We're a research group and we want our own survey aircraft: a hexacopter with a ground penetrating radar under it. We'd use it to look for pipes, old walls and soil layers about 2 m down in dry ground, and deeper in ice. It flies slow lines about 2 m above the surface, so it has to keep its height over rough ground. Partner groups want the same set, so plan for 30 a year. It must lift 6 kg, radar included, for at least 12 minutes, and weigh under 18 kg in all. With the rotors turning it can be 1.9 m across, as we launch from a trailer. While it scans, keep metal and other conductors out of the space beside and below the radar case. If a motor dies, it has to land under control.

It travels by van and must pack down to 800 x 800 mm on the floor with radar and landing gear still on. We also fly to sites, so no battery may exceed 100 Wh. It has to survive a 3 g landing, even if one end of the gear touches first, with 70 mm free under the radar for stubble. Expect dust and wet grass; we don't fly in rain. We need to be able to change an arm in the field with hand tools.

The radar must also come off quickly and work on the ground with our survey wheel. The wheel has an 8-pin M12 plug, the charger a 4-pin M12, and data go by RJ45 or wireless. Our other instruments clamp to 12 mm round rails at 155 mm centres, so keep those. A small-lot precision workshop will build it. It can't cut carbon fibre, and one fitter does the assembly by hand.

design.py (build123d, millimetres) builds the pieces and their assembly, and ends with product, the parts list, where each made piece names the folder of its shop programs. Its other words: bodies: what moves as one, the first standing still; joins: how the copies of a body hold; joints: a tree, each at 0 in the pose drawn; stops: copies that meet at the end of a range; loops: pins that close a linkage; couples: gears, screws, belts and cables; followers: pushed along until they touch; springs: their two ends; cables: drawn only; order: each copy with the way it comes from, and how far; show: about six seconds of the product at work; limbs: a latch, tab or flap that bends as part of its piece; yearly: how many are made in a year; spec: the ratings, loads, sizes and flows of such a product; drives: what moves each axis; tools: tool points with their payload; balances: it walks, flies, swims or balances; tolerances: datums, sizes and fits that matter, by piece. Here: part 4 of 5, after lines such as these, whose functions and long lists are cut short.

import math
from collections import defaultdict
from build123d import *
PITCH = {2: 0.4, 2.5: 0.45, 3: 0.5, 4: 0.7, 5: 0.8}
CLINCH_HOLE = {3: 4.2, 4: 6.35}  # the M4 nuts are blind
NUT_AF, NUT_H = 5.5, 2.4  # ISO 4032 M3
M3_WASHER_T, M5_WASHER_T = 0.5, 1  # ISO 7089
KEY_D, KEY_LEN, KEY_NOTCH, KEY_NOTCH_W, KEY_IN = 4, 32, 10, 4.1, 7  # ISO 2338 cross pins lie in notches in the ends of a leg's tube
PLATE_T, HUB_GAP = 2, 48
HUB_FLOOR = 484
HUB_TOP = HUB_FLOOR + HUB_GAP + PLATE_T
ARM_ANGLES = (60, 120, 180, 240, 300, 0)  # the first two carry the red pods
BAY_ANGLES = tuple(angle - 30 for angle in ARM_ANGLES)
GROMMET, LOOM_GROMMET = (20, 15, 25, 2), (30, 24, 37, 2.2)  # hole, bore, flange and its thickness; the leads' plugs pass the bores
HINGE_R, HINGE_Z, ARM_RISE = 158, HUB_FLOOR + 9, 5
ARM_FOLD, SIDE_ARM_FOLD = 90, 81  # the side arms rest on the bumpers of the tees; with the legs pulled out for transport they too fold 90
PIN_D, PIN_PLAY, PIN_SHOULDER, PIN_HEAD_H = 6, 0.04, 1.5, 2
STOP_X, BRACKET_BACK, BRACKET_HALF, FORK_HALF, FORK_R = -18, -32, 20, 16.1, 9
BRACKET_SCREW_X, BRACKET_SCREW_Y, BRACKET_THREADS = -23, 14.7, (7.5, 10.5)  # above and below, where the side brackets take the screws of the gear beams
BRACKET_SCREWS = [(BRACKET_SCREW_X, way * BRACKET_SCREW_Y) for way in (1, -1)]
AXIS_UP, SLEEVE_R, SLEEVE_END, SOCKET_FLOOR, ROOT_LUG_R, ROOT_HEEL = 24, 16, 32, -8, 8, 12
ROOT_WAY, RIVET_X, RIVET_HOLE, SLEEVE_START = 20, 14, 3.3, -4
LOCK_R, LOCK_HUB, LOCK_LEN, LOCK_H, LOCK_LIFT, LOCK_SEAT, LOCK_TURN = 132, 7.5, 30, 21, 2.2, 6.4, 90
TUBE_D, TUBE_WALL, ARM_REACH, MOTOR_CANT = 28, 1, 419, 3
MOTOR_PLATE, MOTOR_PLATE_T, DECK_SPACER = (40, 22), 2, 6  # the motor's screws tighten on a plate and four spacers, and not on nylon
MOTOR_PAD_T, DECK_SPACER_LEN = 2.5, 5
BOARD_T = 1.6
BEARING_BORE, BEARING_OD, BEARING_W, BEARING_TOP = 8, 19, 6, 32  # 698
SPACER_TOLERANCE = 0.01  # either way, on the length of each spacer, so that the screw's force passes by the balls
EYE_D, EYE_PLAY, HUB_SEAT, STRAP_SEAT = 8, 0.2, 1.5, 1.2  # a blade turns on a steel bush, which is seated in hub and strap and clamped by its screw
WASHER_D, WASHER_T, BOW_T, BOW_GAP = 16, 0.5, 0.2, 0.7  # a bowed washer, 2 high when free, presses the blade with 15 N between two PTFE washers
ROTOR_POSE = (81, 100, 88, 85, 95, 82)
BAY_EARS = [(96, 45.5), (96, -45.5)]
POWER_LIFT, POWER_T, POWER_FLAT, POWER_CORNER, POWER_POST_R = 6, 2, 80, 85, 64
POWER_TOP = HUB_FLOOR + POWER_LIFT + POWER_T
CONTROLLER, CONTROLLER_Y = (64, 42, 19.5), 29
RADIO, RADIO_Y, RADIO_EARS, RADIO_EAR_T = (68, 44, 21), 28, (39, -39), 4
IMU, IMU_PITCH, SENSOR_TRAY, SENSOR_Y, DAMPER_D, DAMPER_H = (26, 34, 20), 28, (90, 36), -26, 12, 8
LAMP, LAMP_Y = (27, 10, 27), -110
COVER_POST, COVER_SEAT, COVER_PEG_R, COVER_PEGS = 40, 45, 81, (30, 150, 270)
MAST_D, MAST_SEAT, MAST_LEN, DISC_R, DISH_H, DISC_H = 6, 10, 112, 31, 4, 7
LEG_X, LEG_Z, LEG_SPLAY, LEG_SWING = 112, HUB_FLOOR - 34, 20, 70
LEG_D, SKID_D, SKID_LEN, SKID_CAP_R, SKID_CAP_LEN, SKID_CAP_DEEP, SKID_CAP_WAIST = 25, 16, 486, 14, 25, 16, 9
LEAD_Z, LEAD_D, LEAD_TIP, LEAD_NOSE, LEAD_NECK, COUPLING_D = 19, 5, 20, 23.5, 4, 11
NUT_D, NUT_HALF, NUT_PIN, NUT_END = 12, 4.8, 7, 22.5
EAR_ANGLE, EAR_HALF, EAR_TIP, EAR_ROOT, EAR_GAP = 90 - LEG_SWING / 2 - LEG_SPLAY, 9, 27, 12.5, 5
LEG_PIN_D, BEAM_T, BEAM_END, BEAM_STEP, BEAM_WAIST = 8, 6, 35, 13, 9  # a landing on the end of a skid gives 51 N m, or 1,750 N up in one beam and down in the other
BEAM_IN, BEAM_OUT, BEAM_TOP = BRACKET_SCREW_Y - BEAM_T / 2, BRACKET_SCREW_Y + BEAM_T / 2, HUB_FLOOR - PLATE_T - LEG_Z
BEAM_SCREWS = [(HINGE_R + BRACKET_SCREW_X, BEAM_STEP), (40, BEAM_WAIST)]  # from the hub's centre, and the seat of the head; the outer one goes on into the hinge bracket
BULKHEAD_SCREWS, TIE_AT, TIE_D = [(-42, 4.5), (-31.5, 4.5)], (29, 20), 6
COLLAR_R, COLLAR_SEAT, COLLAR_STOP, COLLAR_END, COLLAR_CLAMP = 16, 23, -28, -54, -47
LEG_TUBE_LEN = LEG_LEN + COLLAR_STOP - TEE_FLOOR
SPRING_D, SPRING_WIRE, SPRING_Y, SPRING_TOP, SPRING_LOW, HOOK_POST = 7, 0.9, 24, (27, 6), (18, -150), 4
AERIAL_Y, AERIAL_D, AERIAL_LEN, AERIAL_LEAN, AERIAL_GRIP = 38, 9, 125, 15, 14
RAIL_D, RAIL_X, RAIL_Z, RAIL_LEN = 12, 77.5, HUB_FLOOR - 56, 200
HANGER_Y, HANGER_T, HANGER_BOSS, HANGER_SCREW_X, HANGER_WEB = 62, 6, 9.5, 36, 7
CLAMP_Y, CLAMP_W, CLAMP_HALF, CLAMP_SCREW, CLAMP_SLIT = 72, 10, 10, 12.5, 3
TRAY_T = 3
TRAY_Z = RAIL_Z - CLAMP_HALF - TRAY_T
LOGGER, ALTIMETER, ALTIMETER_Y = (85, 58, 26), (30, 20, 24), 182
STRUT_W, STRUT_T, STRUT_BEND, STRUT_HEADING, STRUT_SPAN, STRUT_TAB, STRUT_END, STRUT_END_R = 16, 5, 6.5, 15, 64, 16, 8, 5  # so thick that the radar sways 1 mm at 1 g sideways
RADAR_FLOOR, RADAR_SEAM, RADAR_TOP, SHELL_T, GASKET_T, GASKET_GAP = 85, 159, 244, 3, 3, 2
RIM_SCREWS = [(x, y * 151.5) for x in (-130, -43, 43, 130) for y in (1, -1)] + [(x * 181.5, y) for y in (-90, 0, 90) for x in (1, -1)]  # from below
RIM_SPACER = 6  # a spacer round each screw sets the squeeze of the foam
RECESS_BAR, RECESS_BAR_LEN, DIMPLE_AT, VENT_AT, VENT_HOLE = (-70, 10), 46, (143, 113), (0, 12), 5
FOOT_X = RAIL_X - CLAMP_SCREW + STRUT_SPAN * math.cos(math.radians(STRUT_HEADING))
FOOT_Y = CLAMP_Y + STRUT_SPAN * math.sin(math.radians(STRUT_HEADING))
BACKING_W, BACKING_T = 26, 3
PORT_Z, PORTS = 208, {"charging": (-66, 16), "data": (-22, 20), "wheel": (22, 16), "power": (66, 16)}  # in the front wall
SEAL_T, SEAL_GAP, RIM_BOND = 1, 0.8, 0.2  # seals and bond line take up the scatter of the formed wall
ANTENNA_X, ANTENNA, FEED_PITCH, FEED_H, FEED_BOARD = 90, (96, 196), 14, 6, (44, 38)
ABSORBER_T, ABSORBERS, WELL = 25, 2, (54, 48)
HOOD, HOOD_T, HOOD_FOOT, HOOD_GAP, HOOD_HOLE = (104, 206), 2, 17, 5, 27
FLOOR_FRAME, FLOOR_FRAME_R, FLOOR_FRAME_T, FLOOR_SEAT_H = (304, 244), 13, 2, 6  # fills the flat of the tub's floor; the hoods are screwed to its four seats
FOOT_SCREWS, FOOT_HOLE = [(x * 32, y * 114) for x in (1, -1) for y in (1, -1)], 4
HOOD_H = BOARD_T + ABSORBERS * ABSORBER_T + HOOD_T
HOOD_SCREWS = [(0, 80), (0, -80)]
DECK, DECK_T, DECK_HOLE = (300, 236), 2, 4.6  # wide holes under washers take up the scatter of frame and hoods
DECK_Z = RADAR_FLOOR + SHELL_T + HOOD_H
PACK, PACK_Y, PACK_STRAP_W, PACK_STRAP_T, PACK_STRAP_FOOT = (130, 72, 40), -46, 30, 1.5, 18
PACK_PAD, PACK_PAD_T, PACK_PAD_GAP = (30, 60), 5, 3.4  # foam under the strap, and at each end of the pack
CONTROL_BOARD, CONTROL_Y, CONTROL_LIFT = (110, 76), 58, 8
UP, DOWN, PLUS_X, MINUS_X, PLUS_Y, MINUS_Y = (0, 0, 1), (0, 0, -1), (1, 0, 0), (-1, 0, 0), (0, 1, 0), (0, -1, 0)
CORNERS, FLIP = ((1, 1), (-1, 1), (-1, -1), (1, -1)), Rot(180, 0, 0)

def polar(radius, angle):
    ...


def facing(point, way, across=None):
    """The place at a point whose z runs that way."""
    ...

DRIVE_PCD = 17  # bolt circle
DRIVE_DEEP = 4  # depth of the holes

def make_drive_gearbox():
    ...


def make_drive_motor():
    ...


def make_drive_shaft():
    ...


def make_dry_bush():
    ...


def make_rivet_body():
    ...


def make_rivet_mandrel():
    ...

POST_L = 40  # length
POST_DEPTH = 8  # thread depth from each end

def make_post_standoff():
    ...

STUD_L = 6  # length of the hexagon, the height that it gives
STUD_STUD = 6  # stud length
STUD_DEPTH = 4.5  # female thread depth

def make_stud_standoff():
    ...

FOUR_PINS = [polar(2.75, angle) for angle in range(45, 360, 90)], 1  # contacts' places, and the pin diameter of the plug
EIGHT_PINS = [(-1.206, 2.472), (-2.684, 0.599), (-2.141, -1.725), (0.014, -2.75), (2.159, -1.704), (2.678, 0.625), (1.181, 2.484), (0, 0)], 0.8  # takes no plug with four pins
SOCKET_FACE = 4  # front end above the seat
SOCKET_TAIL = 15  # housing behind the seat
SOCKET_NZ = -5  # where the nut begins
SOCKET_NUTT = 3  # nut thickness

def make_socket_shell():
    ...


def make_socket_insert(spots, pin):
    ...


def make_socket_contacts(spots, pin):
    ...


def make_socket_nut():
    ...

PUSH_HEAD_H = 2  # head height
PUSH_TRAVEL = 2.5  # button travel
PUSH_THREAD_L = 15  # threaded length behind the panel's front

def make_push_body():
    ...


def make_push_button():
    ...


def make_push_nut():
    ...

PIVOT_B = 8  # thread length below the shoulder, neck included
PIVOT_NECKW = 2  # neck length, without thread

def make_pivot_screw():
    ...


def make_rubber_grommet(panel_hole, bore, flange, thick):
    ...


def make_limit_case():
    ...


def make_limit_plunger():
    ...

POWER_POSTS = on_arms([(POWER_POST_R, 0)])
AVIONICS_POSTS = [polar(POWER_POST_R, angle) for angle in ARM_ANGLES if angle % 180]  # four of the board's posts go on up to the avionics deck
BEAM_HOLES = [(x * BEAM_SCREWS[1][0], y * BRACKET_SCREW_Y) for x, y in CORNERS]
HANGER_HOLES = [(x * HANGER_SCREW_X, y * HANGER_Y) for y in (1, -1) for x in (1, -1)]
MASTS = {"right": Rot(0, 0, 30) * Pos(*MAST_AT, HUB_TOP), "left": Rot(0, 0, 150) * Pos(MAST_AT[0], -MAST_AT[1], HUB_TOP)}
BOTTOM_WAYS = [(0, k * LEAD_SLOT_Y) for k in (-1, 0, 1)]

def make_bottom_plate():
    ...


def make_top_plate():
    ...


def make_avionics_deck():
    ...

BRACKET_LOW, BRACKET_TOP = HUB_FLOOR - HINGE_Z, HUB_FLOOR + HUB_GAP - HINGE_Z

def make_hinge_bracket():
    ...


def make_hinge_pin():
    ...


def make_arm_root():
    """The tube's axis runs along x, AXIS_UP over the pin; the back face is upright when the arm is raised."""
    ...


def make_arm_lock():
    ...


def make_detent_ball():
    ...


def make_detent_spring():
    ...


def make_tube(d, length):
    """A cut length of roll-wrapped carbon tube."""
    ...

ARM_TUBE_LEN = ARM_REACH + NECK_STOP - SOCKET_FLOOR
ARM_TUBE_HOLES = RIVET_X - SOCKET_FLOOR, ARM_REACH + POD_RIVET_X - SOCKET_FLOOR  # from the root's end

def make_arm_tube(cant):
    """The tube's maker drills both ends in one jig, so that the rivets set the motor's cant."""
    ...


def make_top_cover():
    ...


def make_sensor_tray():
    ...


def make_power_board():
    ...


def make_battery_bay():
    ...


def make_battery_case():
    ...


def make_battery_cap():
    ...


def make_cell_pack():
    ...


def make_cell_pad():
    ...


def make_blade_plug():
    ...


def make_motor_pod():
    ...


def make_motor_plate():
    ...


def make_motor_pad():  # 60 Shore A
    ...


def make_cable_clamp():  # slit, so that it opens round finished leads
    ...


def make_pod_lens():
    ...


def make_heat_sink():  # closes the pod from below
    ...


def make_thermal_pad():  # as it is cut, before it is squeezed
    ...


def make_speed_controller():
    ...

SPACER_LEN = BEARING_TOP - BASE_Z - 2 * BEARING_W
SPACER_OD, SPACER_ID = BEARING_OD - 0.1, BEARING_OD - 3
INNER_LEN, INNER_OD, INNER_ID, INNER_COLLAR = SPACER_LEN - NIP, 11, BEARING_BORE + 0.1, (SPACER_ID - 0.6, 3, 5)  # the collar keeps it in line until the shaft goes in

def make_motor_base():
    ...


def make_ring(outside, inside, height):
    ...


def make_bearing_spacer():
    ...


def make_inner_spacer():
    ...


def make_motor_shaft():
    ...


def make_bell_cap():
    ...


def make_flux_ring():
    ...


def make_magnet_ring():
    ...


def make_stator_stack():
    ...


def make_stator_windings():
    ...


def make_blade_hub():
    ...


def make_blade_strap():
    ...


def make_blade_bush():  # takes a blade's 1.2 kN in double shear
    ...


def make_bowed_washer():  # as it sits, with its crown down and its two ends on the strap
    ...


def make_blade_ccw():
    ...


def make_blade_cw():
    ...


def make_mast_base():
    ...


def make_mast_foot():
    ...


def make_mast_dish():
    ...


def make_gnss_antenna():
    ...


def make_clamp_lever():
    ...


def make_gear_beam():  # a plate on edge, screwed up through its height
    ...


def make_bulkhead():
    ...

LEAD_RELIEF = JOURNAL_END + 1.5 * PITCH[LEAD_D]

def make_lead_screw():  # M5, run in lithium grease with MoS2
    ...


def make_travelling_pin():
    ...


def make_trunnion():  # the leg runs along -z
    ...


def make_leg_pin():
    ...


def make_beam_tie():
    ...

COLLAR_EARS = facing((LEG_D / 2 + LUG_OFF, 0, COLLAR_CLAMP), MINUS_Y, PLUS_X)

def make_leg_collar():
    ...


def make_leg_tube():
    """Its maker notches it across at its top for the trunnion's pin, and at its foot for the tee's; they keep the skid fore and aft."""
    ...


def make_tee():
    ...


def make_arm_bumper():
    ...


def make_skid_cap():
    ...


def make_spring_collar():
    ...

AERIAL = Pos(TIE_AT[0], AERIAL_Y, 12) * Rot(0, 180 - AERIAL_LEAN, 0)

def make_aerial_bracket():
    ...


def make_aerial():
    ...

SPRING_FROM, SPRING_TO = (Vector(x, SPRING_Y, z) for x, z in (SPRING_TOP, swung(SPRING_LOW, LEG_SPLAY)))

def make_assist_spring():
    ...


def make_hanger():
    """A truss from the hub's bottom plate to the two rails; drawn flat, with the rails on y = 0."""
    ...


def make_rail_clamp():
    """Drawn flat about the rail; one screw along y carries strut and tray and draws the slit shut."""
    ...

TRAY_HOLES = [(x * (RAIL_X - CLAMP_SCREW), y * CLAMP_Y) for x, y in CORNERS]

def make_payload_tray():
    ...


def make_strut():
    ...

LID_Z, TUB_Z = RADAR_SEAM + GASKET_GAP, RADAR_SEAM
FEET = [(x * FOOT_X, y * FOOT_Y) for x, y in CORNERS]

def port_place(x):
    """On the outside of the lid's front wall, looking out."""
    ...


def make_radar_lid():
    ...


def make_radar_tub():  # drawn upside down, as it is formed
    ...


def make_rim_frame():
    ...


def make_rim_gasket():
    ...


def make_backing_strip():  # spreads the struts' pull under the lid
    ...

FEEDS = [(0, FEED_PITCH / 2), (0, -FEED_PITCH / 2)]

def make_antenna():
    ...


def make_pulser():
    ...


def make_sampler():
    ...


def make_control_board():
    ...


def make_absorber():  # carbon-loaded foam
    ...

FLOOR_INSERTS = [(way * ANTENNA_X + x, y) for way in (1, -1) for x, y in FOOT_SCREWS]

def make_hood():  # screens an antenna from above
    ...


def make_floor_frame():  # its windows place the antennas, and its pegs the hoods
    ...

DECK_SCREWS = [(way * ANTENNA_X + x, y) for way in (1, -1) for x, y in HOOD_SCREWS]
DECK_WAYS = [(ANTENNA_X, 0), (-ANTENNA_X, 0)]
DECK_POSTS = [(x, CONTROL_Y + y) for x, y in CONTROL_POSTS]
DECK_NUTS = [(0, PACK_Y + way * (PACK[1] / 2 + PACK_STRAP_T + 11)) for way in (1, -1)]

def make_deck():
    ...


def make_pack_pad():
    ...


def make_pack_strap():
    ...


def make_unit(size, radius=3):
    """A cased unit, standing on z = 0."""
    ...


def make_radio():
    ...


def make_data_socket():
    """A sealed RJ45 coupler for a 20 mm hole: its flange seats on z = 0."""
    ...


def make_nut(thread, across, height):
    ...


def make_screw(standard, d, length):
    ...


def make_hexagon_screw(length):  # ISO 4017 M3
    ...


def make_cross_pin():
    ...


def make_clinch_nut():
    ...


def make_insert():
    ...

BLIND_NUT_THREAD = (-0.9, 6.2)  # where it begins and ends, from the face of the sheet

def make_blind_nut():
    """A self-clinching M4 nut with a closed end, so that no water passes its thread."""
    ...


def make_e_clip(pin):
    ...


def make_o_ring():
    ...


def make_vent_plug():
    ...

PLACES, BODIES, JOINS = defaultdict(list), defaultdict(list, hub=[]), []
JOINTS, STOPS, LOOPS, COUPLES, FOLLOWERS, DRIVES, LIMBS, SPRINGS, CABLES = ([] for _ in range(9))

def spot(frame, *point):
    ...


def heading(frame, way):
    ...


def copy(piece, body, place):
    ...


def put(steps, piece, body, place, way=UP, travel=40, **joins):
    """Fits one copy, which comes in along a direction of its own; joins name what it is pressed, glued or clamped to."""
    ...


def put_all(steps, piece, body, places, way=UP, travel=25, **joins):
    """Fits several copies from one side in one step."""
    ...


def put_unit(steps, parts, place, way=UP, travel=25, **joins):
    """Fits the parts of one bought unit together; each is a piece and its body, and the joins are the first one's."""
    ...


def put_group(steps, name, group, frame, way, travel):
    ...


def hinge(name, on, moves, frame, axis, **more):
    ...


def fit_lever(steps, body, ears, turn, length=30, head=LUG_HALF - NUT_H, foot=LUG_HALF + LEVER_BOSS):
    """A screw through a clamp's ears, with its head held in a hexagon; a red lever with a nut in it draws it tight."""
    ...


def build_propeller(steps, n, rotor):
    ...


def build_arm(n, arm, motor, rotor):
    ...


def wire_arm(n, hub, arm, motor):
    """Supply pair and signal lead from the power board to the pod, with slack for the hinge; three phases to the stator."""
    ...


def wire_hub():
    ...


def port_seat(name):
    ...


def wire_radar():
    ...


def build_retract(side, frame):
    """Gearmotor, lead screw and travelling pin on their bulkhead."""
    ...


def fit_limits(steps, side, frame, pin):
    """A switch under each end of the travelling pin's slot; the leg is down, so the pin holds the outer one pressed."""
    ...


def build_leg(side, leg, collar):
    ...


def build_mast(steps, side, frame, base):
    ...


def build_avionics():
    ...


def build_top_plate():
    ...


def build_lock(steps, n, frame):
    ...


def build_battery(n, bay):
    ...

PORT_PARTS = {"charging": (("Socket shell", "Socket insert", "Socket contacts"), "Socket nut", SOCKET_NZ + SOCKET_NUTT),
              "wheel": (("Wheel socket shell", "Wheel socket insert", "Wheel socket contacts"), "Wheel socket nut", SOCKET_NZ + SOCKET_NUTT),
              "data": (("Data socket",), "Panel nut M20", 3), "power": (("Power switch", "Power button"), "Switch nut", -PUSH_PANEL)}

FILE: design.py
def build_radar():
    steps, floor, frame_steps, deck_steps, strap_steps, lid_steps = [], RADAR_FLOOR + SHELL_T, [], [], [], []
    tub = put(steps, "Radar tub", "hub", Pos(0, 0, TUB_Z) * FLIP)
    frame = put(frame_steps, "Floor frame", "hub", Pos(0, 0, floor), glue=tub)
    put_all(frame_steps, "Insert M3", "hub", [Pos(x, y, floor + FLOOR_SEAT_H) for x, y in FLOOR_INSERTS], press=frame)
    put_group(steps, "floor frame", frame_steps, Pos(), UP, 85)
    for way, board in ((1, "Pulser"), (-1, "Sampler")):
        feed, hood_steps = Pos(way * ANTENNA_X, 0, floor), []
        below = antenna = put(steps, "Antenna", "hub", feed, travel=85, glue=tub)
        put_all(steps, "Feed post", "hub", [feed * Pos(x, y, BOARD_T) for x, y in FEEDS], travel=85, solder=antenna)
        put(steps, board, "hub", feed * Pos(0, 0, BOARD_T + FEED_H), travel=80)
        put_all(steps, "Button screw M3x6", "hub", [feed * Pos(x, y, 2 * BOARD_T + FEED_H) for x, y in FEEDS], travel=80)
        for k in range(ABSORBERS):
            below = put(steps, "Absorber", "hub", feed * Pos(0, 0, BOARD_T + k * ABSORBER_T), travel=85, glue=below)
        hood = put(hood_steps, "Hood", "hub", feed)
        put_all(hood_steps, "Clinch nut M3", "hub", [feed * Pos(x, y, HOOD_H - HOOD_T) * FLIP for x, y in HOOD_SCREWS], travel=60, press=hood)
        put_group(steps, f"{board.lower()} hood", hood_steps, feed, UP, 85)
        put_all(steps, "Button screw M3x6", "hub", [feed * Pos(x, y, FLOOR_SEAT_H + HOOD_T) for x, y in FOOT_SCREWS], travel=80)
    top = Pos(0, 0, DECK_Z + DECK_T)
    deck = put(deck_steps, "Deck", "hub", Pos(0, 0, DECK_Z))
    put_all(deck_steps, "Clinch nut M3", "hub", [Pos(x, y, DECK_Z) * FLIP for x, y in DECK_NUTS], press=deck)
    put_all(deck_steps, "Clinch standoff", "hub", [Pos(x, y, DECK_Z) for x, y in DECK_POSTS], DOWN, press=deck)
    put_all(deck_steps, "Grommet", "hub", [top * Pos(x, y) for x, y in DECK_WAYS], DOWN, 12)
    put_group(steps, "deck", deck_steps, top, UP, 30)
    put_all(steps, "Washer M3", "hub", [top * Pos(x, y) for x, y in DECK_SCREWS], travel=30)
    put_all(steps, "Button screw M3x8", "hub", [top * Pos(x, y, M3_WASHER_T) for x, y in DECK_SCREWS], travel=30)
    put_all(steps, "Pack pad", "hub", [top * Pos(way * (PACK[0] + PACK_PAD[0]) / 2, PACK_Y) for way in (1, -1)], travel=30, glue=deck)
    put(steps, "Radar battery", "hub", top * Pos(0, PACK_Y), travel=30)
    strap = put(strap_steps, "Pack strap", "hub", top * Pos(0, PACK_Y))
    put(strap_steps, "Pack pad", "hub", top * Pos(0, PACK_Y, PACK[2] + PACK_PAD_GAP - PACK_PAD_T), DOWN, 50, glue=strap)
    put_group(steps, "strap", strap_steps, top, UP, 50)
    put_all(steps, "Button screw M3x6", "hub", [top * Pos(x, y, PACK_STRAP_T) for x, y in DECK_NUTS], travel=50)
    put(steps, "Control board", "hub", Pos(0, CONTROL_Y, DECK_Z + CONTROL_LIFT), travel=45)
    put_all(steps, "Button screw M3x6", "hub", [Pos(x, y, DECK_Z + CONTROL_LIFT + BOARD_T) for x, y in DECK_POSTS], travel=45)
    put(steps, "Rim gasket", "hub", Pos(0, 0, RADAR_SEAM - (GASKET_T - GASKET_GAP) / 2), travel=30)
    put_all(steps, "Rim spacer", "hub", [Pos(x, y, RADAR_SEAM) for x, y in RIM_SCREWS], travel=30)
    shell = Pos(0, 0, LID_Z)
    lid = put(lid_steps, "Radar lid", "hub", shell)
    for way in (1, -1):
        strip_steps, under = [], Pos(way * FOOT_X, 0, RADAR_TOP - SHELL_T - BACKING_T)
        strip = put(strip_steps, "Backing strip", "hub", under, glue=lid)
        put_all(strip_steps, "Blind nut M4", "hub", [under * Pos(0, y * FOOT_Y) * FLIP for y in (1, -1)], press=strip)  # clinched: the strip flows into an undercut of the shank
        put_group(lid_steps, "right strip" if way > 0 else "left strip", strip_steps, under, DOWN, 85)
    put(lid_steps, "Vent plug", "hub", Pos(*VENT_AT, RADAR_TOP), travel=10, glue=lid)
    put(lid_steps, "Rim frame", "hub", Pos(), travel=95, glue=lid)
    for name, (x, thread) in PORTS.items():
        parts, nut, under = PORT_PARTS[name]
        put(lid_steps, f"Port seal M{thread}", "hub", shell * port_place(x) * Pos(0, 0, (SEAL_GAP - SEAL_T) / 2), travel=10)
        names = put_unit(lid_steps, [(part, "power button" if part == "Power button" else "hub") for part in parts], port_seat(name), travel=40)
        if name in ("charging", "wheel"):
            JOINS.append([names[1], names[0], "glue"])  # potted by its maker
        put(lid_steps, nut, "hub", shell * port_place(x) * Pos(0, 0, -SHELL_T - under), DOWN, 35)
    button = port_seat("power")
    JOINTS.append({"name": "power button", "type": "slide", "on": "hub", "moves": "power button", "at": spot(button, 0, 0, PUSH_HEAD_H), "axis": heading(button, DOWN), "range": [0, PUSH_TRAVEL]})
    put_group(steps, "lid", lid_steps, shell, UP, 45)
    put_all(steps, "Tapping screw 2.9x16", "hub", [Pos(x, y, TUB_Z - SHELL_T) * FLIP for x, y in RIM_SCREWS], travel=80)
    return steps


HUBS = [Rot(0, 0, angle) for angle in ARM_ANGLES]
PINS = [hub * Pos(HINGE_R, 0, HINGE_Z) for hub in HUBS]
ARMS = [pin * Rot(0, -ARM_RISE, 0) for pin in PINS]
MOTORS = [arm * Pos(ARM_REACH, 0, AXIS_UP) * Rot(MOTOR_CANT * (-1) ** n, 0, 0) for n, arm in enumerate(ARMS, 1)]
ROTORS = [motor * Rot(0, 0, pose) for motor, pose in zip(MOTORS, ROTOR_POSE)]
BAYS = [Rot(0, 0, angle) * Pos(0, 0, HUB_FLOOR) for angle in BAY_ANGLES]
GEARS = {"right": Pos(LEG_X, 0, LEG_Z), "left": Rot(0, 0, 180) * Pos(LEG_X, 0, LEG_Z)}
LEGS = {side: frame * Rot(0, -LEG_SPLAY, 0) for side, frame in GEARS.items()}
ORDER, UNDER_HUB = [], HUB_FLOOR - PLATE_T

# Bottom plate and hangers
bottom_plate = put(ORDER, "Bottom plate", "hub", Pos(0, 0, UNDER_HUB))
put_all(ORDER, "Clinch nut M3", "hub", [Pos(x, y, HUB_FLOOR) for x, y in BEAM_HOLES], press=bottom_plate)  # the hard grade
put_all(ORDER, "Grommet", "hub", [Pos(x, y, HUB_FLOOR) for x, y in BOTTOM_WAYS], DOWN, 12)
put_all(ORDER, "Board post", "hub", [Pos(x, y, HUB_FLOOR + POWER_LIFT) * FLIP for x, y in POWER_POSTS], DOWN)
put_all(ORDER, "Button screw M3x6", "hub", [Pos(x, y, UNDER_HUB) * FLIP for x, y in POWER_POSTS])
hangers = put_all(ORDER, "Hanger", "hub", [facing((0, way * HANGER_Y + HANGER_T / 2, RAIL_Z), MINUS_Y, PLUS_X) for way in (1, -1)], MINUS_Y, 20)
put_all(ORDER, "Button screw M3x8", "hub", [Pos(x, y, HUB_FLOOR) for x, y in HANGER_HOLES], travel=60)

# The power board goes in with its plugs soldered, and each bay then slides inward over its plug
board_steps = []
power_board = put(board_steps, "Power board", "hub", Pos(0, 0, HUB_FLOOR + POWER_LIFT))
put_all(board_steps, "Blade plug", "hub", BAYS, travel=10, solder=power_board)
put_group(ORDER, "power board", board_steps, Pos(), UP, 70)
put_all(ORDER, "Deck post", "hub", [Pos(x, y, POWER_TOP) for x, y in AVIONICS_POSTS])
put_all(ORDER, "Nut M3", "hub", [Pos(way * POWER_POST_R, 0, POWER_TOP) for way in (1, -1)], travel=60)
for bay in BAYS:
    ORDER.append({"put": [copy("Battery bay", "hub", bay)], "path": [[0, 0, 2], heading(bay, (14, 0, 0)), [0, 0, 70]]})
put_all(ORDER, "Tapping screw 2.9x9.5", "hub", [bay * Pos(x, y, -PLATE_T) * FLIP for bay in BAYS for x, y in BAY_EARS])
put_all(ORDER, "Hinge bracket", "hub", PINS, travel=60)
put_all(ORDER, "Button screw M3x8", "hub", [pin * Pos(x, y, BRACKET_LOW - PLATE_T) * FLIP for pin, angle in zip(PINS, ARM_ANGLES) if angle % 180 for x, y in BRACKET_SCREWS])

# Both retracts between the two gear beams, whose outer screws also hold the brackets of the side arms
gear, collars, brackets = [], {}, {}
put(gear, "Gear beam", "hub", Pos(0, 0, LEG_Z))
for side, frame in GEARS.items():
    put_group(gear, f"{side} retract", build_retract(side, frame), Pos(), MINUS_Y, 20)
    put(gear, "Beam tie", "hub", frame * facing((TIE_AT[0], -BEAM_IN, TIE_AT[1]), PLUS_Y), DOWN if side == "right" else UP, 30)
put(gear, "Gear beam", "hub", Rot(0, 0, 180) * Pos(0, 0, LEG_Z), PLUS_Y, 15)
for n, (side, frame) in enumerate(GEARS.items(), 1):
    for way in (1, -1):
        put_all(gear, "Button screw M3x12", "hub", [frame * facing((x, way * BEAM_OUT, z), (0, way, 0)) for x, z in BULKHEAD_SCREWS + [TIE_AT] * (way < 0)])
    put(gear, "Trunnion", f"{side} leg", LEGS[side], (-polar(1, EAR_ANGLE)[0], 0, -polar(1, EAR_ANGLE)[1]), 45)
    put(gear, "Leg pin", "hub", frame * facing((0, BEAM_OUT, 0), PLUS_Y, PLUS_X), travel=42)
    put(gear, "Leg clip", "hub", frame * facing((0, -BEAM_OUT - 0.15, 0), MINUS_Y, UP), MINUS_X, 18)
    fit_limits(gear, side, frame, f"Travelling pin-{n}")
    hinge(f"{side} leg", "hub", f"{side} leg", frame, MINUS_Y, range=[0, LEG_SWING])
put_group(ORDER, "landing gear", gear, Pos(), DOWN, 15)

put_all(ORDER, "Button screw M3x30", "hub", [Pos(i * x, k * BRACKET_SCREW_Y, LEG_Z + z) * FLIP for x, z in BEAM_SCREWS for i, k in CORNERS], travel=60)
for n, (side, frame) in enumerate(GEARS.items(), 1):
    brackets[side] = put(ORDER, "Aerial bracket", "hub", frame, PLUS_Y, 25)
    put(ORDER, "Cap screw M3x16", "hub", frame * facing((TIE_AT[0], BEAM_OUT + 4, TIE_AT[1]), PLUS_Y), travel=45)
    collars[side] = put(ORDER, "Leg collar", f"{side} leg", LEGS[side], DOWN, 50, glue=f"Trunnion-{n}")
    put(ORDER, "Cross pin", f"{side} leg", LEGS[side] * facing((0, -KEY_LEN / 2, COLLAR_STOP - KEY_IN), PLUS_Y), DOWN, KEY_LEN + 5, press=f"Trunnion-{n}")

# Payload rails
rails = put_all(ORDER, "Payload rail", "hub", [facing((way * RAIL_X, -RAIL_LEN / 2, RAIL_Z), PLUS_Y) for way in (1, -1)], travel=RAIL_LEN, glue=hangers)
for x, y in CORNERS:
    put(ORDER, "Rail clamp", "hub", facing((x * RAIL_X, y * CLAMP_Y + x * CLAMP_W / 2, RAIL_Z), (0, -x, 0), (x, 0, 0)), (0, 0, -x * y), 40, clamp=rails[x < 0])
put(ORDER, "Status lamp", "hub", Pos(0, LAMP_Y, UNDER_HUB) * FLIP, PLUS_Y, 60, glue=bottom_plate)

# The top plate closes the hub
put_group(ORDER, "top plate", build_top_plate(), Pos(), UP, 40)
put_all(ORDER, "Button screw M3x8", "hub", [pin * Pos(x, y, BRACKET_TOP + PLATE_T) for pin in PINS for x, y in BRACKET_SCREWS], travel=60)
put_all(ORDER, "Tapping screw 2.9x9.5", "hub", [bay * Pos(x, y, HUB_GAP + PLATE_T) for bay in BAYS for x, y in BAY_EARS])

# The arms go on as they are changed in the field: the pin through the empty bay beside the hinge, the plugs through the hatch
for n, (pin, *frames) in enumerate(zip(PINS, ARMS, MOTORS, ROTORS), 1):
    put_group(ORDER, f"arm {n}", build_arm(n, *frames), pin, PLUS_X, 40)
    put(ORDER, "Hinge pin", "hub", pin * facing((0, BRACKET_HALF, 0), PLUS_Y, PLUS_X), travel=110)
    put(ORDER, "E-clip", "hub", pin * facing((0, -BRACKET_HALF - 0.15, 0), MINUS_Y, UP), MINUS_X, 14)

# Locks, avionics and cover
for n, (hub, pin) in enumerate(zip(HUBS, PINS), 1):
    lock, sideways = build_lock(ORDER, n, hub * Pos(LOCK_R, 0, HUB_TOP)), ARM_ANGLES[n - 1] % 180 == 0
    hinge(f"arm {n}", "hub", f"arm {n}", pin, PLUS_Y, range=[0, SIDE_ARM_FOLD if sideways else ARM_FOLD], after={f"lock {n}": LOCK_TURN}, holds_by=[lock, f"Arm root-{n}"])
    if not sideways:
        STOPS.append({"joint": f"arm {n}", "at": ARM_FOLD, "between": [f"Arm root-{n}", bottom_plate]})
put_group(ORDER, "avionics", build_avionics(), Pos(), UP, 40)
put_all(ORDER, "Button screw M3x8", "hub", [Pos(x, y, HUB_TOP) for x, y in AVIONICS_POSTS], travel=45)
put(ORDER, "Top cover", "hub", Pos(0, 0, HUB_TOP), travel=45)
put(ORDER, "Cap screw M3x12", "hub", Pos(0, 0, HUB_TOP + COVER_SEAT))
for n, (side, frame) in enumerate(MASTS.items(), 1):
    build_mast(ORDER, side, frame, f"Mast base-{n}")

# Legs, aerials and springs
for side, frame in GEARS.items():
    put_group(ORDER, f"{side} leg", build_leg(side, LEGS[side], collars[side]), LEGS[side], DOWN, 45)
    fit_lever(ORDER, f"{side} leg", LEGS[side] * COLLAR_EARS, -55)
    put(ORDER, "Aerial", "hub", frame * AERIAL, travel=AERIAL_GRIP + 4, glue=brackets[side])
    along = (SPRING_TO - SPRING_FROM).normalized()
    spring = put(ORDER, "Assist spring", "hub", frame * facing(SPRING_FROM + along * HOOK_POST / 2, along, PLUS_Y), PLUS_Y, 30)
    SPRINGS.append({"copy": spring, "from": ["hub", spot(frame, *(SPRING_FROM + along * HOOK_POST / 2))], "to": [f"{side} leg", spot(frame, *(SPRING_TO - along * HOOK_POST / 2))]})

# Tray and struts stay on the aircraft; the radar stands on a block under them and hangs by the four screws of their feet
tray_steps = []
tray = put(tray_steps, "Payload tray", "hub", Pos(0, 0, TRAY_Z))
put(tray_steps, "Logger", "hub", Pos(0, 0, TRAY_Z + TRAY_T), travel=10, glue=tray)
put(tray_steps, "Altimeter", "hub", Pos(0, ALTIMETER_Y, TRAY_Z) * FLIP, travel=10, glue=tray)
put_group(ORDER, "tray", tray_steps, Pos(), DOWN, 60)
for (x, y), (fx, fy) in zip(TRAY_HOLES, FEET):
    put(ORDER, "Strut", "hub", Pos(x, y, RADAR_TOP) * Rot(0, 0, math.degrees(math.atan2(fy - y, fx - x))), DOWN, 20)
    put(ORDER, "Cap screw M4x30", "hub", Pos(x, y, TRAY_Z - STRUT_T) * FLIP, travel=32)
put_group(ORDER, "radar", build_radar(), Pos(), DOWN, 300)
put_all(ORDER, "Button screw M4x16", "hub", [Pos(x, y, RADAR_TOP + STRUT_T) for x, y in FEET], travel=17)

# Propellers and batteries
for n, rotor in enumerate(ROTORS, 1):
    build_propeller(ORDER, n, rotor)
for n, bay in enumerate(BAYS, 1):
    put_group(ORDER, f"battery {n}", build_battery(n, bay), bay, PLUS_X, 100)

for n, frames in enumerate(zip(HUBS, ARMS, MOTORS), 1):
    wire_arm(n, *frames)
wire_hub()
wire_radar()


def copies(name, piece):
    return [place * piece for place in PLACES[name]]


if __name__ == "__main__":
    pod = make_motor_pod()
    assembly = Compound(children=[
        *copies("Bottom plate", make_bottom_plate()),  # Bottom plate
        *copies("Top plate", make_top_plate()),  # Top plate
        *copies("Avionics deck", make_avionics_deck()),  # Avionics deck
        *copies("Hinge bracket", make_hinge_bracket()),  # Hinge bracket
        *copies("Hinge pin", make_hinge_pin()),  # Hinge pin
        *copies("Arm root", make_arm_root()),  # Arm root
        *copies("Arm lock", make_arm_lock()),  # Arm lock
        *copies("Detent ball", make_detent_ball()),  # Detent ball
        *copies("Detent spring", make_detent_spring()),  # Detent spring
        *copies("Arm tube", make_arm_tube(MOTOR_CANT)),  # Arm tube
        *copies("Mirrored arm tube", make_arm_tube(-MOTOR_CANT)),  # Mirrored arm tube
        *copies("Top cover", make_top_cover()),  # Top cover
        *copies("Sensor tray", make_sensor_tray()),  # Sensor tray
        *copies("Power board", make_power_board()),  # Power board
        *copies("Battery bay", make_battery_bay()),  # Battery bay
        *copies("Battery case", make_battery_case()),  # Battery case
        *copies("Battery cap", make_battery_cap()),  # Battery cap
        *copies("Cell pack", make_cell_pack()),  # Cell pack
        *copies("Cell pad", make_cell_pad()),  # Cell pad
        *copies("Blade plug", make_blade_plug()),  # Blade plug
        *copies("Motor pod", pod),  # Motor pod
        *copies("Red motor pod", pod),  # Red motor pod
        *copies("Motor plate", make_motor_plate()),  # Motor plate
        *copies("Motor pad", make_motor_pad()),  # Motor pad
        *copies("Deck spacer", make_ring(DECK_SPACER, 3.2, DECK_SPACER_LEN)),  # Deck spacer
        *copies("Cable clamp", make_cable_clamp()),  # Cable clamp
        *copies("Pod lens", make_pod_lens()),  # Pod lens
        *copies("Heat sink", make_heat_sink()),  # Heat sink
        *copies("Speed controller", make_speed_controller()),  # Speed controller
        *copies("Thermal pad", make_thermal_pad()),  # Thermal pad
        *copies("Motor base", make_motor_base()),  # Motor base
        *copies("Bearing spacer", make_bearing_spacer()),  # Bearing spacer
        *copies("Inner spacer", make_inner_spacer()),  # Inner spacer
        *copies("Motor shaft", make_motor_shaft()),  # Motor shaft
        *copies("Bell cap", make_bell_cap()),  # Bell cap
        *copies("Flux ring", make_flux_ring()),  # Flux ring
        *copies("Magnet ring", make_magnet_ring()),  # Magnet ring
        *copies("Stator stack", make_stator_stack()),  # Stator stack
        *copies("Stator windings", make_stator_windings()),  # Stator windings
        *copies("Bearing outer ring", make_ring(BEARING_OD, 11.7, BEARING_W)),  # Bearing outer ring
        *copies("Bearing inner ring", make_ring(11.5, BEARING_BORE, BEARING_W)),  # Bearing inner ring
        *copies("Blade hub", make_blade_hub()),  # Blade hub
        *copies("Blade strap", make_blade_strap()),  # Blade strap
        *copies("Blade bush", make_blade_bush()),  # Blade bush
        *copies("Blade CCW", make_blade_ccw()),  # Blade CCW
        *copies("Blade CW", make_blade_cw()),  # Blade CW
        *copies("Mast base", make_mast_base()),  # Mast base
        *copies("Mast foot", make_mast_foot()),  # Mast foot
        *copies("Mast rod", make_tube(MAST_D, MAST_LEN)),  # Mast rod
        *copies("Mast dish", make_mast_dish()),  # Mast dish
        *copies("GNSS antenna", make_gnss_antenna()),  # GNSS antenna
        *copies("Clamp lever", make_clamp_lever()),  # Clamp lever
        *copies("Flight controller", make_unit(CONTROLLER)),  # Flight controller
        *copies("Inertial unit", make_unit(IMU)),  # Inertial unit
        *copies("Radio", make_radio()),  # Radio
        *copies("Aerial", make_aerial()),  # Aerial
        *copies("Status lamp", make_unit(LAMP)),  # Status lamp
        *copies("Damper", make_ring(DAMPER_D, 4, DAMPER_H)),  # Damper
        *copies("Gear beam", make_gear_beam()),  # Gear beam
        *copies("Bulkhead", make_bulkhead()),  # Bulkhead
        *copies("Lead screw", make_lead_screw()),  # Lead screw
        *copies("Travelling pin", make_travelling_pin()),  # Travelling pin
        *copies("Trunnion", make_trunnion()),  # Trunnion
        *copies("Leg pin", make_leg_pin()),  # Leg pin
        *copies("Beam tie", make_beam_tie()),  # Beam tie
        *copies("Retract gearbox", make_drive_gearbox()),  # Retract gearbox
        *copies("Retract motor", make_drive_motor()),  # Retract motor
        *copies("Retract shaft", make_drive_shaft()),  # Retract shaft
        *copies("Flanged bush", make_dry_bush()),  # Flanged bush
        *copies("Limit switch", make_limit_case()),  # Limit switch
        *copies("Limit plunger", make_limit_plunger()),  # Limit plunger
        *copies("Leg collar", make_leg_collar()),  # Leg collar
        *copies("Leg tube", make_leg_tube()),  # Leg tube
        *copies("Cross pin", make_cross_pin()),  # Cross pin
        *copies("Tee", make_tee()),  # Tee
        *copies("Arm bumper", make_arm_bumper()),  # Arm bumper
        *copies("Skid tube", make_tube(SKID_D, SKID_LEN)),  # Skid tube
        *copies("Skid cap", make_skid_cap()),  # Skid cap
        *copies("Spring collar", make_spring_collar()),  # Spring collar
        *copies("Aerial bracket", make_aerial_bracket()),  # Aerial bracket
        *copies("Assist spring", make_assist_spring()),  # Assist spring
        *copies("Hanger", make_hanger()),  # Hanger
        *copies("Payload rail", make_tube(RAIL_D, RAIL_LEN)),  # Payload rail
        *copies("Rail clamp", make_rail_clamp()),  # Rail clamp
        *copies("Payload tray", make_payload_tray()),  # Payload tray
        *copies("Strut", make_strut()),  # Strut
        *copies("Logger", make_unit(LOGGER)),  # Logger
        *copies("Altimeter", make_unit(ALTIMETER)),  # Altimeter
        *copies("Radar lid", make_radar_lid()),  # Radar lid
        *copies("Radar tub", make_radar_tub()),  # Radar tub
        *copies("Rim frame", make_rim_frame()),  # Rim frame
        *copies("Rim gasket", make_rim_gasket()),  # Rim gasket
        *copies("Backing strip", make_backing_strip()),  # Backing strip
        *copies("Antenna", make_antenna()),  # Antenna
        *copies("Pulser", make_pulser()),  # Pulser
        *copies("Sampler", make_sampler()),  # Sampler
        *copies("Control board", make_control_board()),  # Control board
        *copies("Absorber", make_absorber()),  # Absorber
        *copies("Floor frame", make_floor_frame()),  # Floor frame
        *copies("Hood", make_hood()),  # Hood
        *copies("Deck", make_deck()),  # Deck
        *copies("Pack strap", make_pack_strap()),  # Pack strap
        *copies("Pack pad", make_pack_pad()),  # Pack pad
        *copies("Radar battery", make_unit(PACK)),  # Radar battery
        *copies("Data socket", make_data_socket()),  # Data socket
        *copies("Port seal M16", make_ring(20, 16.1, SEAL_T)),  # Port seal M16
        *copies("Port seal M20", make_ring(25, 20.1, SEAL_T)),  # Port seal M20
        *copies("Panel nut M20", make_nut(20, 24, 3)),  # Panel nut M20
        *copies("Socket shell", make_socket_shell()),  # Socket shell
        *copies("Socket insert", make_socket_insert(*FOUR_PINS)),  # Socket insert
        *copies("Socket contacts", make_socket_contacts(*FOUR_PINS)),  # Socket contacts
        *copies("Socket nut", make_socket_nut()),  # Socket nut
        *copies("Wheel socket shell", make_socket_shell()),  # Wheel socket shell
        *copies("Wheel socket insert", make_socket_insert(*EIGHT_PINS)),  # Wheel socket insert
        *copies("Wheel socket contacts", make_socket_contacts(*EIGHT_PINS)),  # Wheel socket contacts
        *copies("Wheel socket nut", make_socket_nut()),  # Wheel socket nut
        *copies("Power switch", make_push_body()),  # Power switch
        *copies("Power button", make_push_button()),  # Power button
        *copies("Switch nut", make_push_nut()),  # Switch nut
        *copies("Board post", make_stud_standoff()),  # Board post
        *copies("Cover post", make_post_standoff()),  # Cover post
        *copies("Deck post", make_post_standoff()),  # Deck post
        *copies("Blind rivet", make_rivet_body()),  # Blind rivet
        *copies("Rivet mandrel", make_rivet_mandrel()),  # Rivet mandrel
        *copies("Washer M5", make_ring(10, 5.3, M5_WASHER_T)),  # Washer M5
        *copies("Washer M3", make_ring(7, 3.2, M3_WASHER_T)),  # Washer M3
        *copies("Button screw M5x8", make_screw("ISO7380", 5, 8)),  # Button screw M5x8
        *copies("Vent plug", make_vent_plug()),  # Vent plug
        *copies("Feed post", make_ring(6, 3, FEED_H)),  # Feed post
        *copies("Clinch standoff", make_ring(CLINCH_HOLE[3], 3, CONTROL_LIFT)),  # Clinch standoff
        *copies("Clinch nut M3", make_clinch_nut()),  # Clinch nut M3
        *copies("Insert M3", make_insert()),  # Insert M3
        *copies("Blind nut M4", make_blind_nut()),  # Blind nut M4
        *copies("Rim spacer", make_ring(RIM_SPACER, 3.2, GASKET_GAP)),  # Rim spacer
        *copies("E-clip", make_e_clip(PIN_D)),  # E-clip
        *copies("Leg clip", make_e_clip(LEG_PIN_D)),  # Leg clip
        *copies("Thin nut M5", make_nut(5, 8, 2.5)),  # Thin nut M5
        *copies("Nut M3", make_nut(3, NUT_AF, NUT_H)),  # Nut M3
        *copies("Blade washer", make_ring(WASHER_D, EYE_D + EYE_PLAY, WASHER_T)),  # Blade washer
        *copies("Bowed washer", make_bowed_washer()),  # Bowed washer
        *copies("Friction ring", make_o_ring()),  # Friction ring
        *copies("Shoulder screw", make_pivot_screw()),  # Shoulder screw
        *copies("Grommet", make_rubber_grommet(*GROMMET)),  # Grommet
        *copies("Loom grommet", make_rubber_grommet(*LOOM_GROMMET)),  # Loom grommet
        *copies("Set screw M3x4", make_screw("ISO4026", 3, 4)),  # Set screw M3x4
        *copies("Cap screw M2x10", make_screw("ISO4762", 2, 10)),  # Cap screw M2x10
        *copies("Cap screw M2.5x20", make_screw("ISO4762", 2.5, 20)),  # Cap screw M2.5x20
        *copies("Cap screw M3x12", make_screw("ISO4762", 3, 12)),  # Cap screw M3x12
        *copies("Cap screw M3x16", make_screw("ISO4762", 3, 16)),  # Cap screw M3x16
        *copies("Hexagon screw M3x20", make_hexagon_screw(20)),  # Hexagon screw M3x20
        *copies("Hexagon screw M3x30", make_hexagon_screw(30)),  # Hexagon screw M3x30
        *copies("Cap screw M4x30", make_screw("ISO4762", 4, 30)),  # Cap screw M4x30
        *copies("Button screw M3x6", make_screw("ISO7380", 3, 6)),  # Button screw M3x6
        *copies("Button screw M3x8", make_screw("ISO7380", 3, 8)),  # Button screw M3x8
        *copies("Button screw M3x12", make_screw("ISO7380", 3, 12)),  # Button screw M3x12
        *copies("Button screw M3x30", make_screw("ISO7380", 3, 30)),  # Button screw M3x30
        *copies("Button screw M4x8", make_screw("ISO7380", 4, 8)),  # Button screw M4x8
        *copies("Button screw M4x16", make_screw("ISO7380", 4, 16)),  # Button screw M4x16
        *copies("Blade screw M4x16", make_screw("ISO7380", 4, 16)),  # Blade screw M4x16
        *copies("Countersunk screw M3x12", make_screw("ISO10642", 3, 12)),  # Countersunk screw M3x12
        *copies("Tapping screw 2.9x9.5", make_screw("TAPPING", 2.9, 9.5)),  # Tapping screw 2.9x9.5
        *copies("Tapping screw 2.9x16", make_screw("TAPPING", 2.9, 16)),  # Tapping screw 2.9x16
    ])


def made(name, material, finish, **more):
    return {name: {"folder": name.lower().replace(" ", "_"), "material": material, "finish": finish, **more}}


def bought(name, what, finish, material=None, grams=None, **more):
    return {name: {"bought": what, "finish": finish, **({"material": material, "grams": grams} if material else {}), **more}}


def thread(d, start, end, male=False, pitch=None):
    return {"male": male, "d": d, "pitch": pitch or PITCH[d], "from": list(start), "to": list(end)}


def m12_socket(name, what, contact_grams):
    brass = "brass, nickel plated"
    return {**bought(f"{name} shell", what, "nickel", brass, 18, threads=[thread(16, (0, 0, -SOCKET_TAIL), (0, 0, 0), True, 1.5), thread(12, (0, 0, -5), (0, 0, SOCKET_FACE), pitch=1)]),
            **bought(f"{name} insert", what, "black plastic", "pa66", 2),
            **bought(f"{name} contacts", what, "gold", "brass, gold plated", contact_grams),
            **bought(f"{name} nut", what, "nickel", brass, 2.8, threads=[thread(16, (0, 0, SOCKET_NZ), (0, 0, SOCKET_NZ + SOCKET_NUTT), pitch=1.5)])}


def carbon_tube(name, d, length, work=""):
    """The shop cuts no carbon, so the tube's maker does what work there is on it, to the order."""
    grams = round(math.pi * (d - TUBE_WALL) * TUBE_WALL * length * 0.00155, 1)
    return bought(name, f"carbon fibre tube {d} x {d - 2 * TUBE_WALL}, cut to {length:.0f}{work}", "#34363a plastic", "carbon fibre", grams)


def arm_tube(name, cant):
    near, far = ARM_TUBE_HOLES
    return carbon_tube(name, TUBE_D, ARM_TUBE_LEN, f", drilled {RIVET_HOLE} through both walls in one jig at {near} and {far} from its marked root end, "
                       f"the far pair turned {abs(cant)} degrees (within 0.3) {'clockwise' if cant > 0 else 'anticlockwise'} as seen from that end")


def post(name):
    return bought(name, "hexagon standoff M3 x 40, female-female, 5.5 across flats, brass", "brass", "brass", 8.2, threads=[thread(3, (0, 0, 0), (0, 0, POST_DEPTH)), thread(3, (0, 0, POST_L), (0, 0, POST_L - POST_DEPTH))])


NYLON, RED, LAMINATE, ANODISED = "#2b2d31 plastic", "#e01424 plastic", "#303236 plastic", "black anodised"
ALUMINIUM, SHEET = "aluminium 6061-T6", "aluminium 5052-H32"
OUTRUNNER = "frameless outrunner motor 6010, 130 rpm/V, 50 V 25 A"
GEARMOTOR = "planetary gear motor 22 mm, 12 V, 400 rpm, 0.07 N m"
M12_SOCKET = "circular connector M12 A, 4 pins, panel, front mount, 250 V, 4 A"
WHEEL_SOCKET = "circular connector M12 A, 8 pins, panel, front mount, 30 V, 2 A"
LIMIT = "sealed subminiature microswitch 12.8 x 6.5 x 5.8, long stroke, IP67, 0.1 A 30 V, solder"
BUTTON = "panel push button 16 mm, latching, flush, 3 A, lit 12 V"
RIVET = "blind rivet 3.2 x 6, dome, aluminium, grip 1.5 to 3.5"

product = {
    "name": "Hexacopter with ground penetrating radar",
    "yearly": 30,
    "pieces": {
        **made("Bottom plate", "aluminium 7075-T6", ANODISED),
        **made("Top plate", "aluminium 7075-T6", ANODISED),
        **made("Avionics deck", "aluminium 7075-T6", ANODISED),
        **made("Hinge bracket", ALUMINIUM, ANODISED),
        **made("Hinge pin", "stainless steel 303", "stainless steel"),
        **made("Arm root", ALUMINIUM, ANODISED),
        **made("Arm lock", "PA12", RED),
        **bought("Detent ball", "BALL 4", "steel"),
        **made("Detent spring", "stainless steel 304", "stainless steel"),
        **arm_tube("Arm tube", MOTOR_CANT),
        **arm_tube("Mirrored arm tube", -MOTOR_CANT),
        **made("Top cover", "PA12", "#383b40 plastic"),
        **made("Sensor tray", "phenolic laminate", LAMINATE),
        **made("Power board", "FR4", "green"),
        **made("Battery bay", "PA12", NYLON),
        **made("Battery case", "PA12", NYLON),
        **made("Battery cap", "PA12", NYLON),
        **bought("Cell pack", "lithium polymer pack 6S 22.2 V 4.5 Ah 100 Wh, with protection board, thermistor, gauge, isolated data port and blade socket", "grey plastic", "lithium polymer cells", 525),
        **made("Cell pad", "foam", "dark grey foam"),
        **bought("Blade plug", "two-blade battery plug 60 A with two data contacts, right angle, for boards", "black plastic", "nylon and brass", 8),
        **made("Motor pod", "PA12", NYLON),
        **made("Red motor pod", "PA12", RED, folder="motor_pod"),
        **made("Motor plate", SHEET, "aluminium"),
        **made("Motor pad", "rubber EPDM", "black rubber"),
        **bought("Deck spacer", "aluminium round spacer M3 x 5, plain, outside 6", "plain aluminium", "aluminium", 0.27),
        **made("Cable clamp", "rubber EPDM", "black rubber"),
        **made("Pod lens", "acrylic", "clear"),
        **made("Heat sink", ALUMINIUM, ANODISED),
        **made("Speed controller", "FR4", "green"),
        **bought("Thermal pad", "soft self-adhesive thermal pad 40 x 20 x 1, 3 W/mK, insulating", "grey rubber", "rubber", 2.3),
        **made("Motor base", ALUMINIUM, ANODISED),
        **made("Bearing spacer", ALUMINIUM, "aluminium"),
        **made("Inner spacer", ALUMINIUM, "aluminium"),
        **made("Motor shaft", "stainless steel 303", "stainless steel"),
        **made("Bell cap", ALUMINIUM, ANODISED),
        **made("Flux ring", "mild steel S235", "black paint"),
        **bought("Magnet ring", OUTRUNNER, "nickel", "neodymium magnets", 22),
        **bought("Stator stack", OUTRUNNER, "green", "laminated silicon steel", 70),
        **bought("Stator windings", OUTRUNNER, "copper", "copper", 42),
        **bought("Bearing outer ring", "BEARING 698", "steel"),
        **bought("Bearing inner ring", "BEARING 698", "steel"),
        **made("Blade hub", "aluminium 7075-T6", ANODISED),
        **made("Blade strap", "aluminium 7075-T6", ANODISED),
        **made("Blade bush", "stainless steel 303", "stainless steel"),
        **made("Blade CCW", "PA6-GF30", "#3b4046 plastic"),
        **made("Blade CW", "PA6-GF30", "#3b4046 plastic"),
        **made("Mast base", "PA12", NYLON),
        **made("Mast foot", "PA12", NYLON),
        **carbon_tube("Mast rod", MAST_D, MAST_LEN),
        **made("Mast dish", "PA12", NYLON),
        **bought("GNSS antenna", "GNSS receiver with compass, 62 mm, 5 V", "white plastic", "cased electronics", 32),
        **made("Clamp lever", "PA12", RED),
        **bought("Flight controller", "flight controller, 12 V 8 W", "grey anodised", "cased electronics", 66),
        **bought("Inertial unit", "inertial measurement unit, 5 V", "grey anodised", "cased electronics", 40),
        **bought("Radio", "2.4 GHz radio link, air unit, 12 V 8 W", "grey anodised", "cased electronics", 70, threads=[thread(3, (x, 0, 0), (x, 0, RADIO_EAR_T)) for x in RADIO_EARS]),
        **bought("Aerial", "2.4 GHz rod aerial", "black plastic", "plastic and brass", 12),
        **bought("Status lamp", "status lamp module, 5 V 1 W", "black plastic", "cased electronics", 15),
        **bought("Damper", "self-adhesive silicone gel damper 12 x 8, 1.1 N/mm", "blue rubber", "silicone", 1),  # the tray rides at 29 Hz, under half of the rotors' hovering speed
        **made("Gear beam", "aluminium 7075-T6", ANODISED),
        **made("Bulkhead", ALUMINIUM, ANODISED),
        **made("Lead screw", "alloy steel 42CrMo4", "blackened steel", threads=[thread(LEAD_D, (0, 0, LEAD_RELIEF), (0, 0, LEAD_TIP), male=True)]),

        **made("Travelling pin", "phosphor bronze", "bronze", threads=[thread(LEAD_D, (-NUT_D / 2, 0, 0), (NUT_D / 2, 0, 0))]),
        **made("Trunnion", "aluminium 7075-T6", ANODISED),
        **made("Leg pin", "stainless steel 303", "stainless steel"),
        **made("Beam tie", ALUMINIUM, ANODISED),
        **bought("Retract gearbox", GEARMOTOR, "steel", "steel and zinc", 27.2, threads=[thread(2.5, (*polar(DRIVE_PCD / 2, a), 0), (*polar(DRIVE_PCD / 2, a), -DRIVE_DEEP)) for a in range(45, 360, 90)]),
        **bought("Retract motor", GEARMOTOR, "grey zinc steel", "zinc steel", 48),
        **bought("Retract shaft", GEARMOTOR, "steel", "steel C45", 2),
        **bought("Flanged bush", "flanged composite bush 6 x 8 x 4, flange 12", "tin-plated steel", "mild steel strip with sintered bronze and PTFE lining", 1.13),
        **bought("Limit switch", LIMIT, "black plastic", "pbt", 0.6),
        **bought("Limit plunger", LIMIT, "red plastic", "pbt", 0.02),
        **made("Leg collar", "PA12", RED),
        **carbon_tube("Leg tube", LEG_D, LEG_TUBE_LEN, f", both walls notched at each end in one jig, {KEY_NOTCH_W} wide and {KEY_NOTCH} deep with round ends, the two pairs turned 90 degrees (within 0.5) to each other"),
        **bought("Cross pin", "ISO2338 4x32", "stainless steel"),
        **made("Tee", "PA12", NYLON),
        **bought("Arm bumper", "FOOT 10x3", "black rubber"),
        **carbon_tube("Skid tube", SKID_D, SKID_LEN),
        **made("Skid cap", "rubber EPDM", "black rubber"),
        **made("Spring collar", "PA12", NYLON),
        **made("Aerial bracket", "PA12", NYLON),
        **made("Assist spring", "stainless steel 304", "stainless steel"),
        **made("Hanger", ALUMINIUM, ANODISED),
        **carbon_tube("Payload rail", RAIL_D, RAIL_LEN),
        **made("Rail clamp", ALUMINIUM, ANODISED),
        **made("Payload tray", "phenolic laminate", LAMINATE),
        **made("Strut", SHEET, ANODISED),
        **bought("Logger", "on-board survey computer with Wi-Fi, 18 V 5 W", "black anodised", "cased electronics", 180),
        **bought("Altimeter", "laser altimeter, 5 V 1 W", "black plastic", "cased electronics", 35),
        **made("Radar lid", "ABS", RED),
        **made("Radar tub", "ABS", "#1c1c1e plastic"),
        **made("Rim frame", "PA12", NYLON),
        **made("Rim gasket", "foam", "black foam"),
        **made("Backing strip", SHEET, "aluminium"),
        **made("Antenna", "FR4", "green"),
        **made("Pulser", "FR4", "green"),
        **made("Sampler", "FR4", "green"),
        **made("Control board", "FR4", "green"),
        **made("Absorber", "foam", "dark grey foam"),
        **made("Floor frame", "PA12", NYLON),
        **made("Hood", SHEET, "aluminium"),
        **made("Deck", SHEET, "aluminium"),
        **made("Pack strap", SHEET, "aluminium"),
        **made("Pack pad", "foam", "black foam"),
        **bought("Radar battery", "lithium-ion pack 3S 11.1 V 8.5 Ah 94 Wh, with protection board and thermistor", "blue plastic", "lithium-ion cells", 620),
        **bought("Data socket", "sealed RJ45 panel socket M20", "black plastic", "nylon", 20, threads=[thread(20, (0, 0, 0), (0, 0, -14), True, 1.5)]),
        **bought("Port seal M16", "flat rubber seal 16 x 20 x 1", "black rubber", "rubber EPDM", 0.15),
        **bought("Port seal M20", "flat rubber seal 20 x 25 x 1", "black rubber", "rubber EPDM", 0.2),
        **bought("Panel nut M20", "panel nut M20 x 1.5", "nickel", "brass", 4, threads=[thread(20, (0, 0, 0), (0, 0, 3), pitch=1.5)]),
        **m12_socket("Socket", M12_SOCKET, 0.8),
        **m12_socket("Wheel socket", WHEEL_SOCKET, 1.13),
        **bought("Power switch", BUTTON, "stainless steel", "stainless steel 304", 13.7, threads=[thread(16, (0, 0, 0), (0, 0, -PUSH_THREAD_L), True, 1)]),
        **bought("Power button", BUTTON, "stainless steel", "stainless steel 304", 2.3),
        **bought("Switch nut", BUTTON, "nickel", "nickel brass", 2.4, threads=[thread(16, (0, 0, -2), (0, 0, -5), pitch=1)]),
        **bought("Board post", "male-female hexagon standoff M3 x 6 + 6, 5.5 across flats, brass", "brass", "brass", 1.4, threads=[thread(3, (0, 0, -0.75), (0, 0, -STUD_STUD), True), thread(3, (0, 0, STUD_L), (0, 0, STUD_L - STUD_DEPTH))]),
        **post("Cover post"),
        **post("Deck post"),
        **bought("Blind rivet", RIVET, "aluminium", "aluminium AlMg3.5", 0.16, set=True),
        **bought("Rivet mandrel", RIVET, "zinc steel", "mild steel", 0.18, set=True),
        **bought("Washer M5", "ISO7089 M5", "stainless steel"),
        **bought("Washer M3", "ISO7089 M3", "stainless steel"),
        **bought("Button screw M5x8", "ISO7380 M5x8", "blackened steel"),
        **bought("Vent plug", "pressure equalising vent plug 5 mm, IP68", "black plastic", "nylon", 0.3),
        **bought("Feed post", "solderable brass spacer M3 x 6", "tin", "brass", 1, threads=[thread(3, (0, 0, 0), (0, 0, FEED_H))]),
        **bought("Clinch standoff", "STANDOFF M3x8", "zinc steel"),
        **bought("Clinch nut M3", "CLINCH M3", "zinc steel"),
        **bought("Insert M3", "INSERT M3x4", "brass"),
        **bought("Blind nut M4", "blind self-clinching nut M4", "zinc steel", "mild steel", 1.8, threads=[thread(4, *((0, 0, z) for z in BLIND_NUT_THREAD))]),
        **bought("Rim spacer", "round spacer M3 x 2, bore 3.2, outside 6, nylon", "white plastic", "nylon", 0.05),
        **bought("E-clip", "DIN6799 5", "stainless steel"),
        **bought("Leg clip", "DIN6799 6", "stainless steel"),
        **bought("Thin nut M5", "ISO4035 M5", "stainless steel"),
        **bought("Nut M3", "ISO4032 M3", "stainless steel"),
        **bought("Blade washer", "PTFE washer 8.2 x 16 x 0.5", "white plastic", "PTFE", 0.16),
        **bought("Bowed washer", "curved spring washer 8.2 x 16 x 0.2, 2 high, 12 N/mm", "stainless steel", "stainless spring steel", 0.23),
        **bought("Friction ring", "ORING 5x2", "black rubber"),
        **bought("Shoulder screw", "shoulder screw 5 x 10, M4, 12.9", "blackened steel", "alloy steel 12.9", 4, threads=[thread(4, (0, 0, -PIVOT_NECKW), (0, 0, -PIVOT_B), True)]),
        **bought("Grommet", "rubber grommet for a 20 mm hole, 20 x 15, 2 mm panel", "black rubber", "rubber", 1.99),
        **bought("Loom grommet", "rubber grommet for a 30 mm hole, 30 x 24, 2 mm panel", "black rubber", "rubber", 4.22),
        **bought("Set screw M3x4", "ISO4026 M3x4", "blackened steel"),
        **bought("Cap screw M2x10", "ISO4762 M2x10", "blackened steel"),
        **bought("Cap screw M2.5x20", "ISO4762 M2.5x20", "blackened steel"),
        **bought("Cap screw M3x12", "ISO4762 M3x12", "blackened steel"),
        **bought("Cap screw M3x16", "ISO4762 M3x16", "blackened steel"),
        **bought("Hexagon screw M3x20", "ISO4017 M3x20", "stainless steel"),
        **bought("Hexagon screw M3x30", "ISO4017 M3x30", "stainless steel"),
        **bought("Cap screw M4x30", "ISO4762 M4x30", "blackened steel"),
        **bought("Button screw M3x6", "ISO7380 M3x6", "blackened steel"),
        **bought("Button screw M3x8", "ISO7380 M3x8", "blackened steel"),
        **bought("Button screw M3x12", "ISO7380 M3x12", "blackened steel"),
        **bought("Button screw M3x30", "ISO7380 M3x30", "blackened steel"),
        **bought("Button screw M4x8", "ISO7380 M4x8", "stainless steel"),
        **bought("Button screw M4x16", "ISO7380 M4x16", "blackened steel"),
        **bought("Blade screw M4x16", "ISO7380 M4x16", "zinc steel"),
        **bought("Countersunk screw M3x12", "ISO10642 M3x12", "blackened steel"),
        **bought("Tapping screw 2.9x9.5", "TAPPING 2.9x9.5", "blackened steel"),
        **bought("Tapping screw 2.9x16", "TAPPING 2.9x16", "blackened steel"),
    },
    "tolerances": {name: {"general": "ISO 2768-mK", "datums": [[r, 0, 0]], "features": [{"at": [r, 0, length], "place": SPACER_TOLERANCE}]}
                   for name, r, length in (("Bearing spacer", (SPACER_OD + SPACER_ID) / 4, SPACER_LEN), ("Inner spacer", (INNER_OD + INNER_ID) / 4, INNER_LEN))},
    "bodies": BODIES,
    "joins": JOINS,
    "joints": JOINTS,
    "stops": STOPS,
    "loops": LOOPS,
    "couples": COUPLES,
    "followers": FOLLOWERS,
    "limbs": LIMBS,
    "springs": SPRINGS,
    "drives": DRIVES,
    "tools": [{"on": "Payload tray-1", "at": [0, 0, TRAY_Z], "payload_kg": 6}],
    "balances": True,
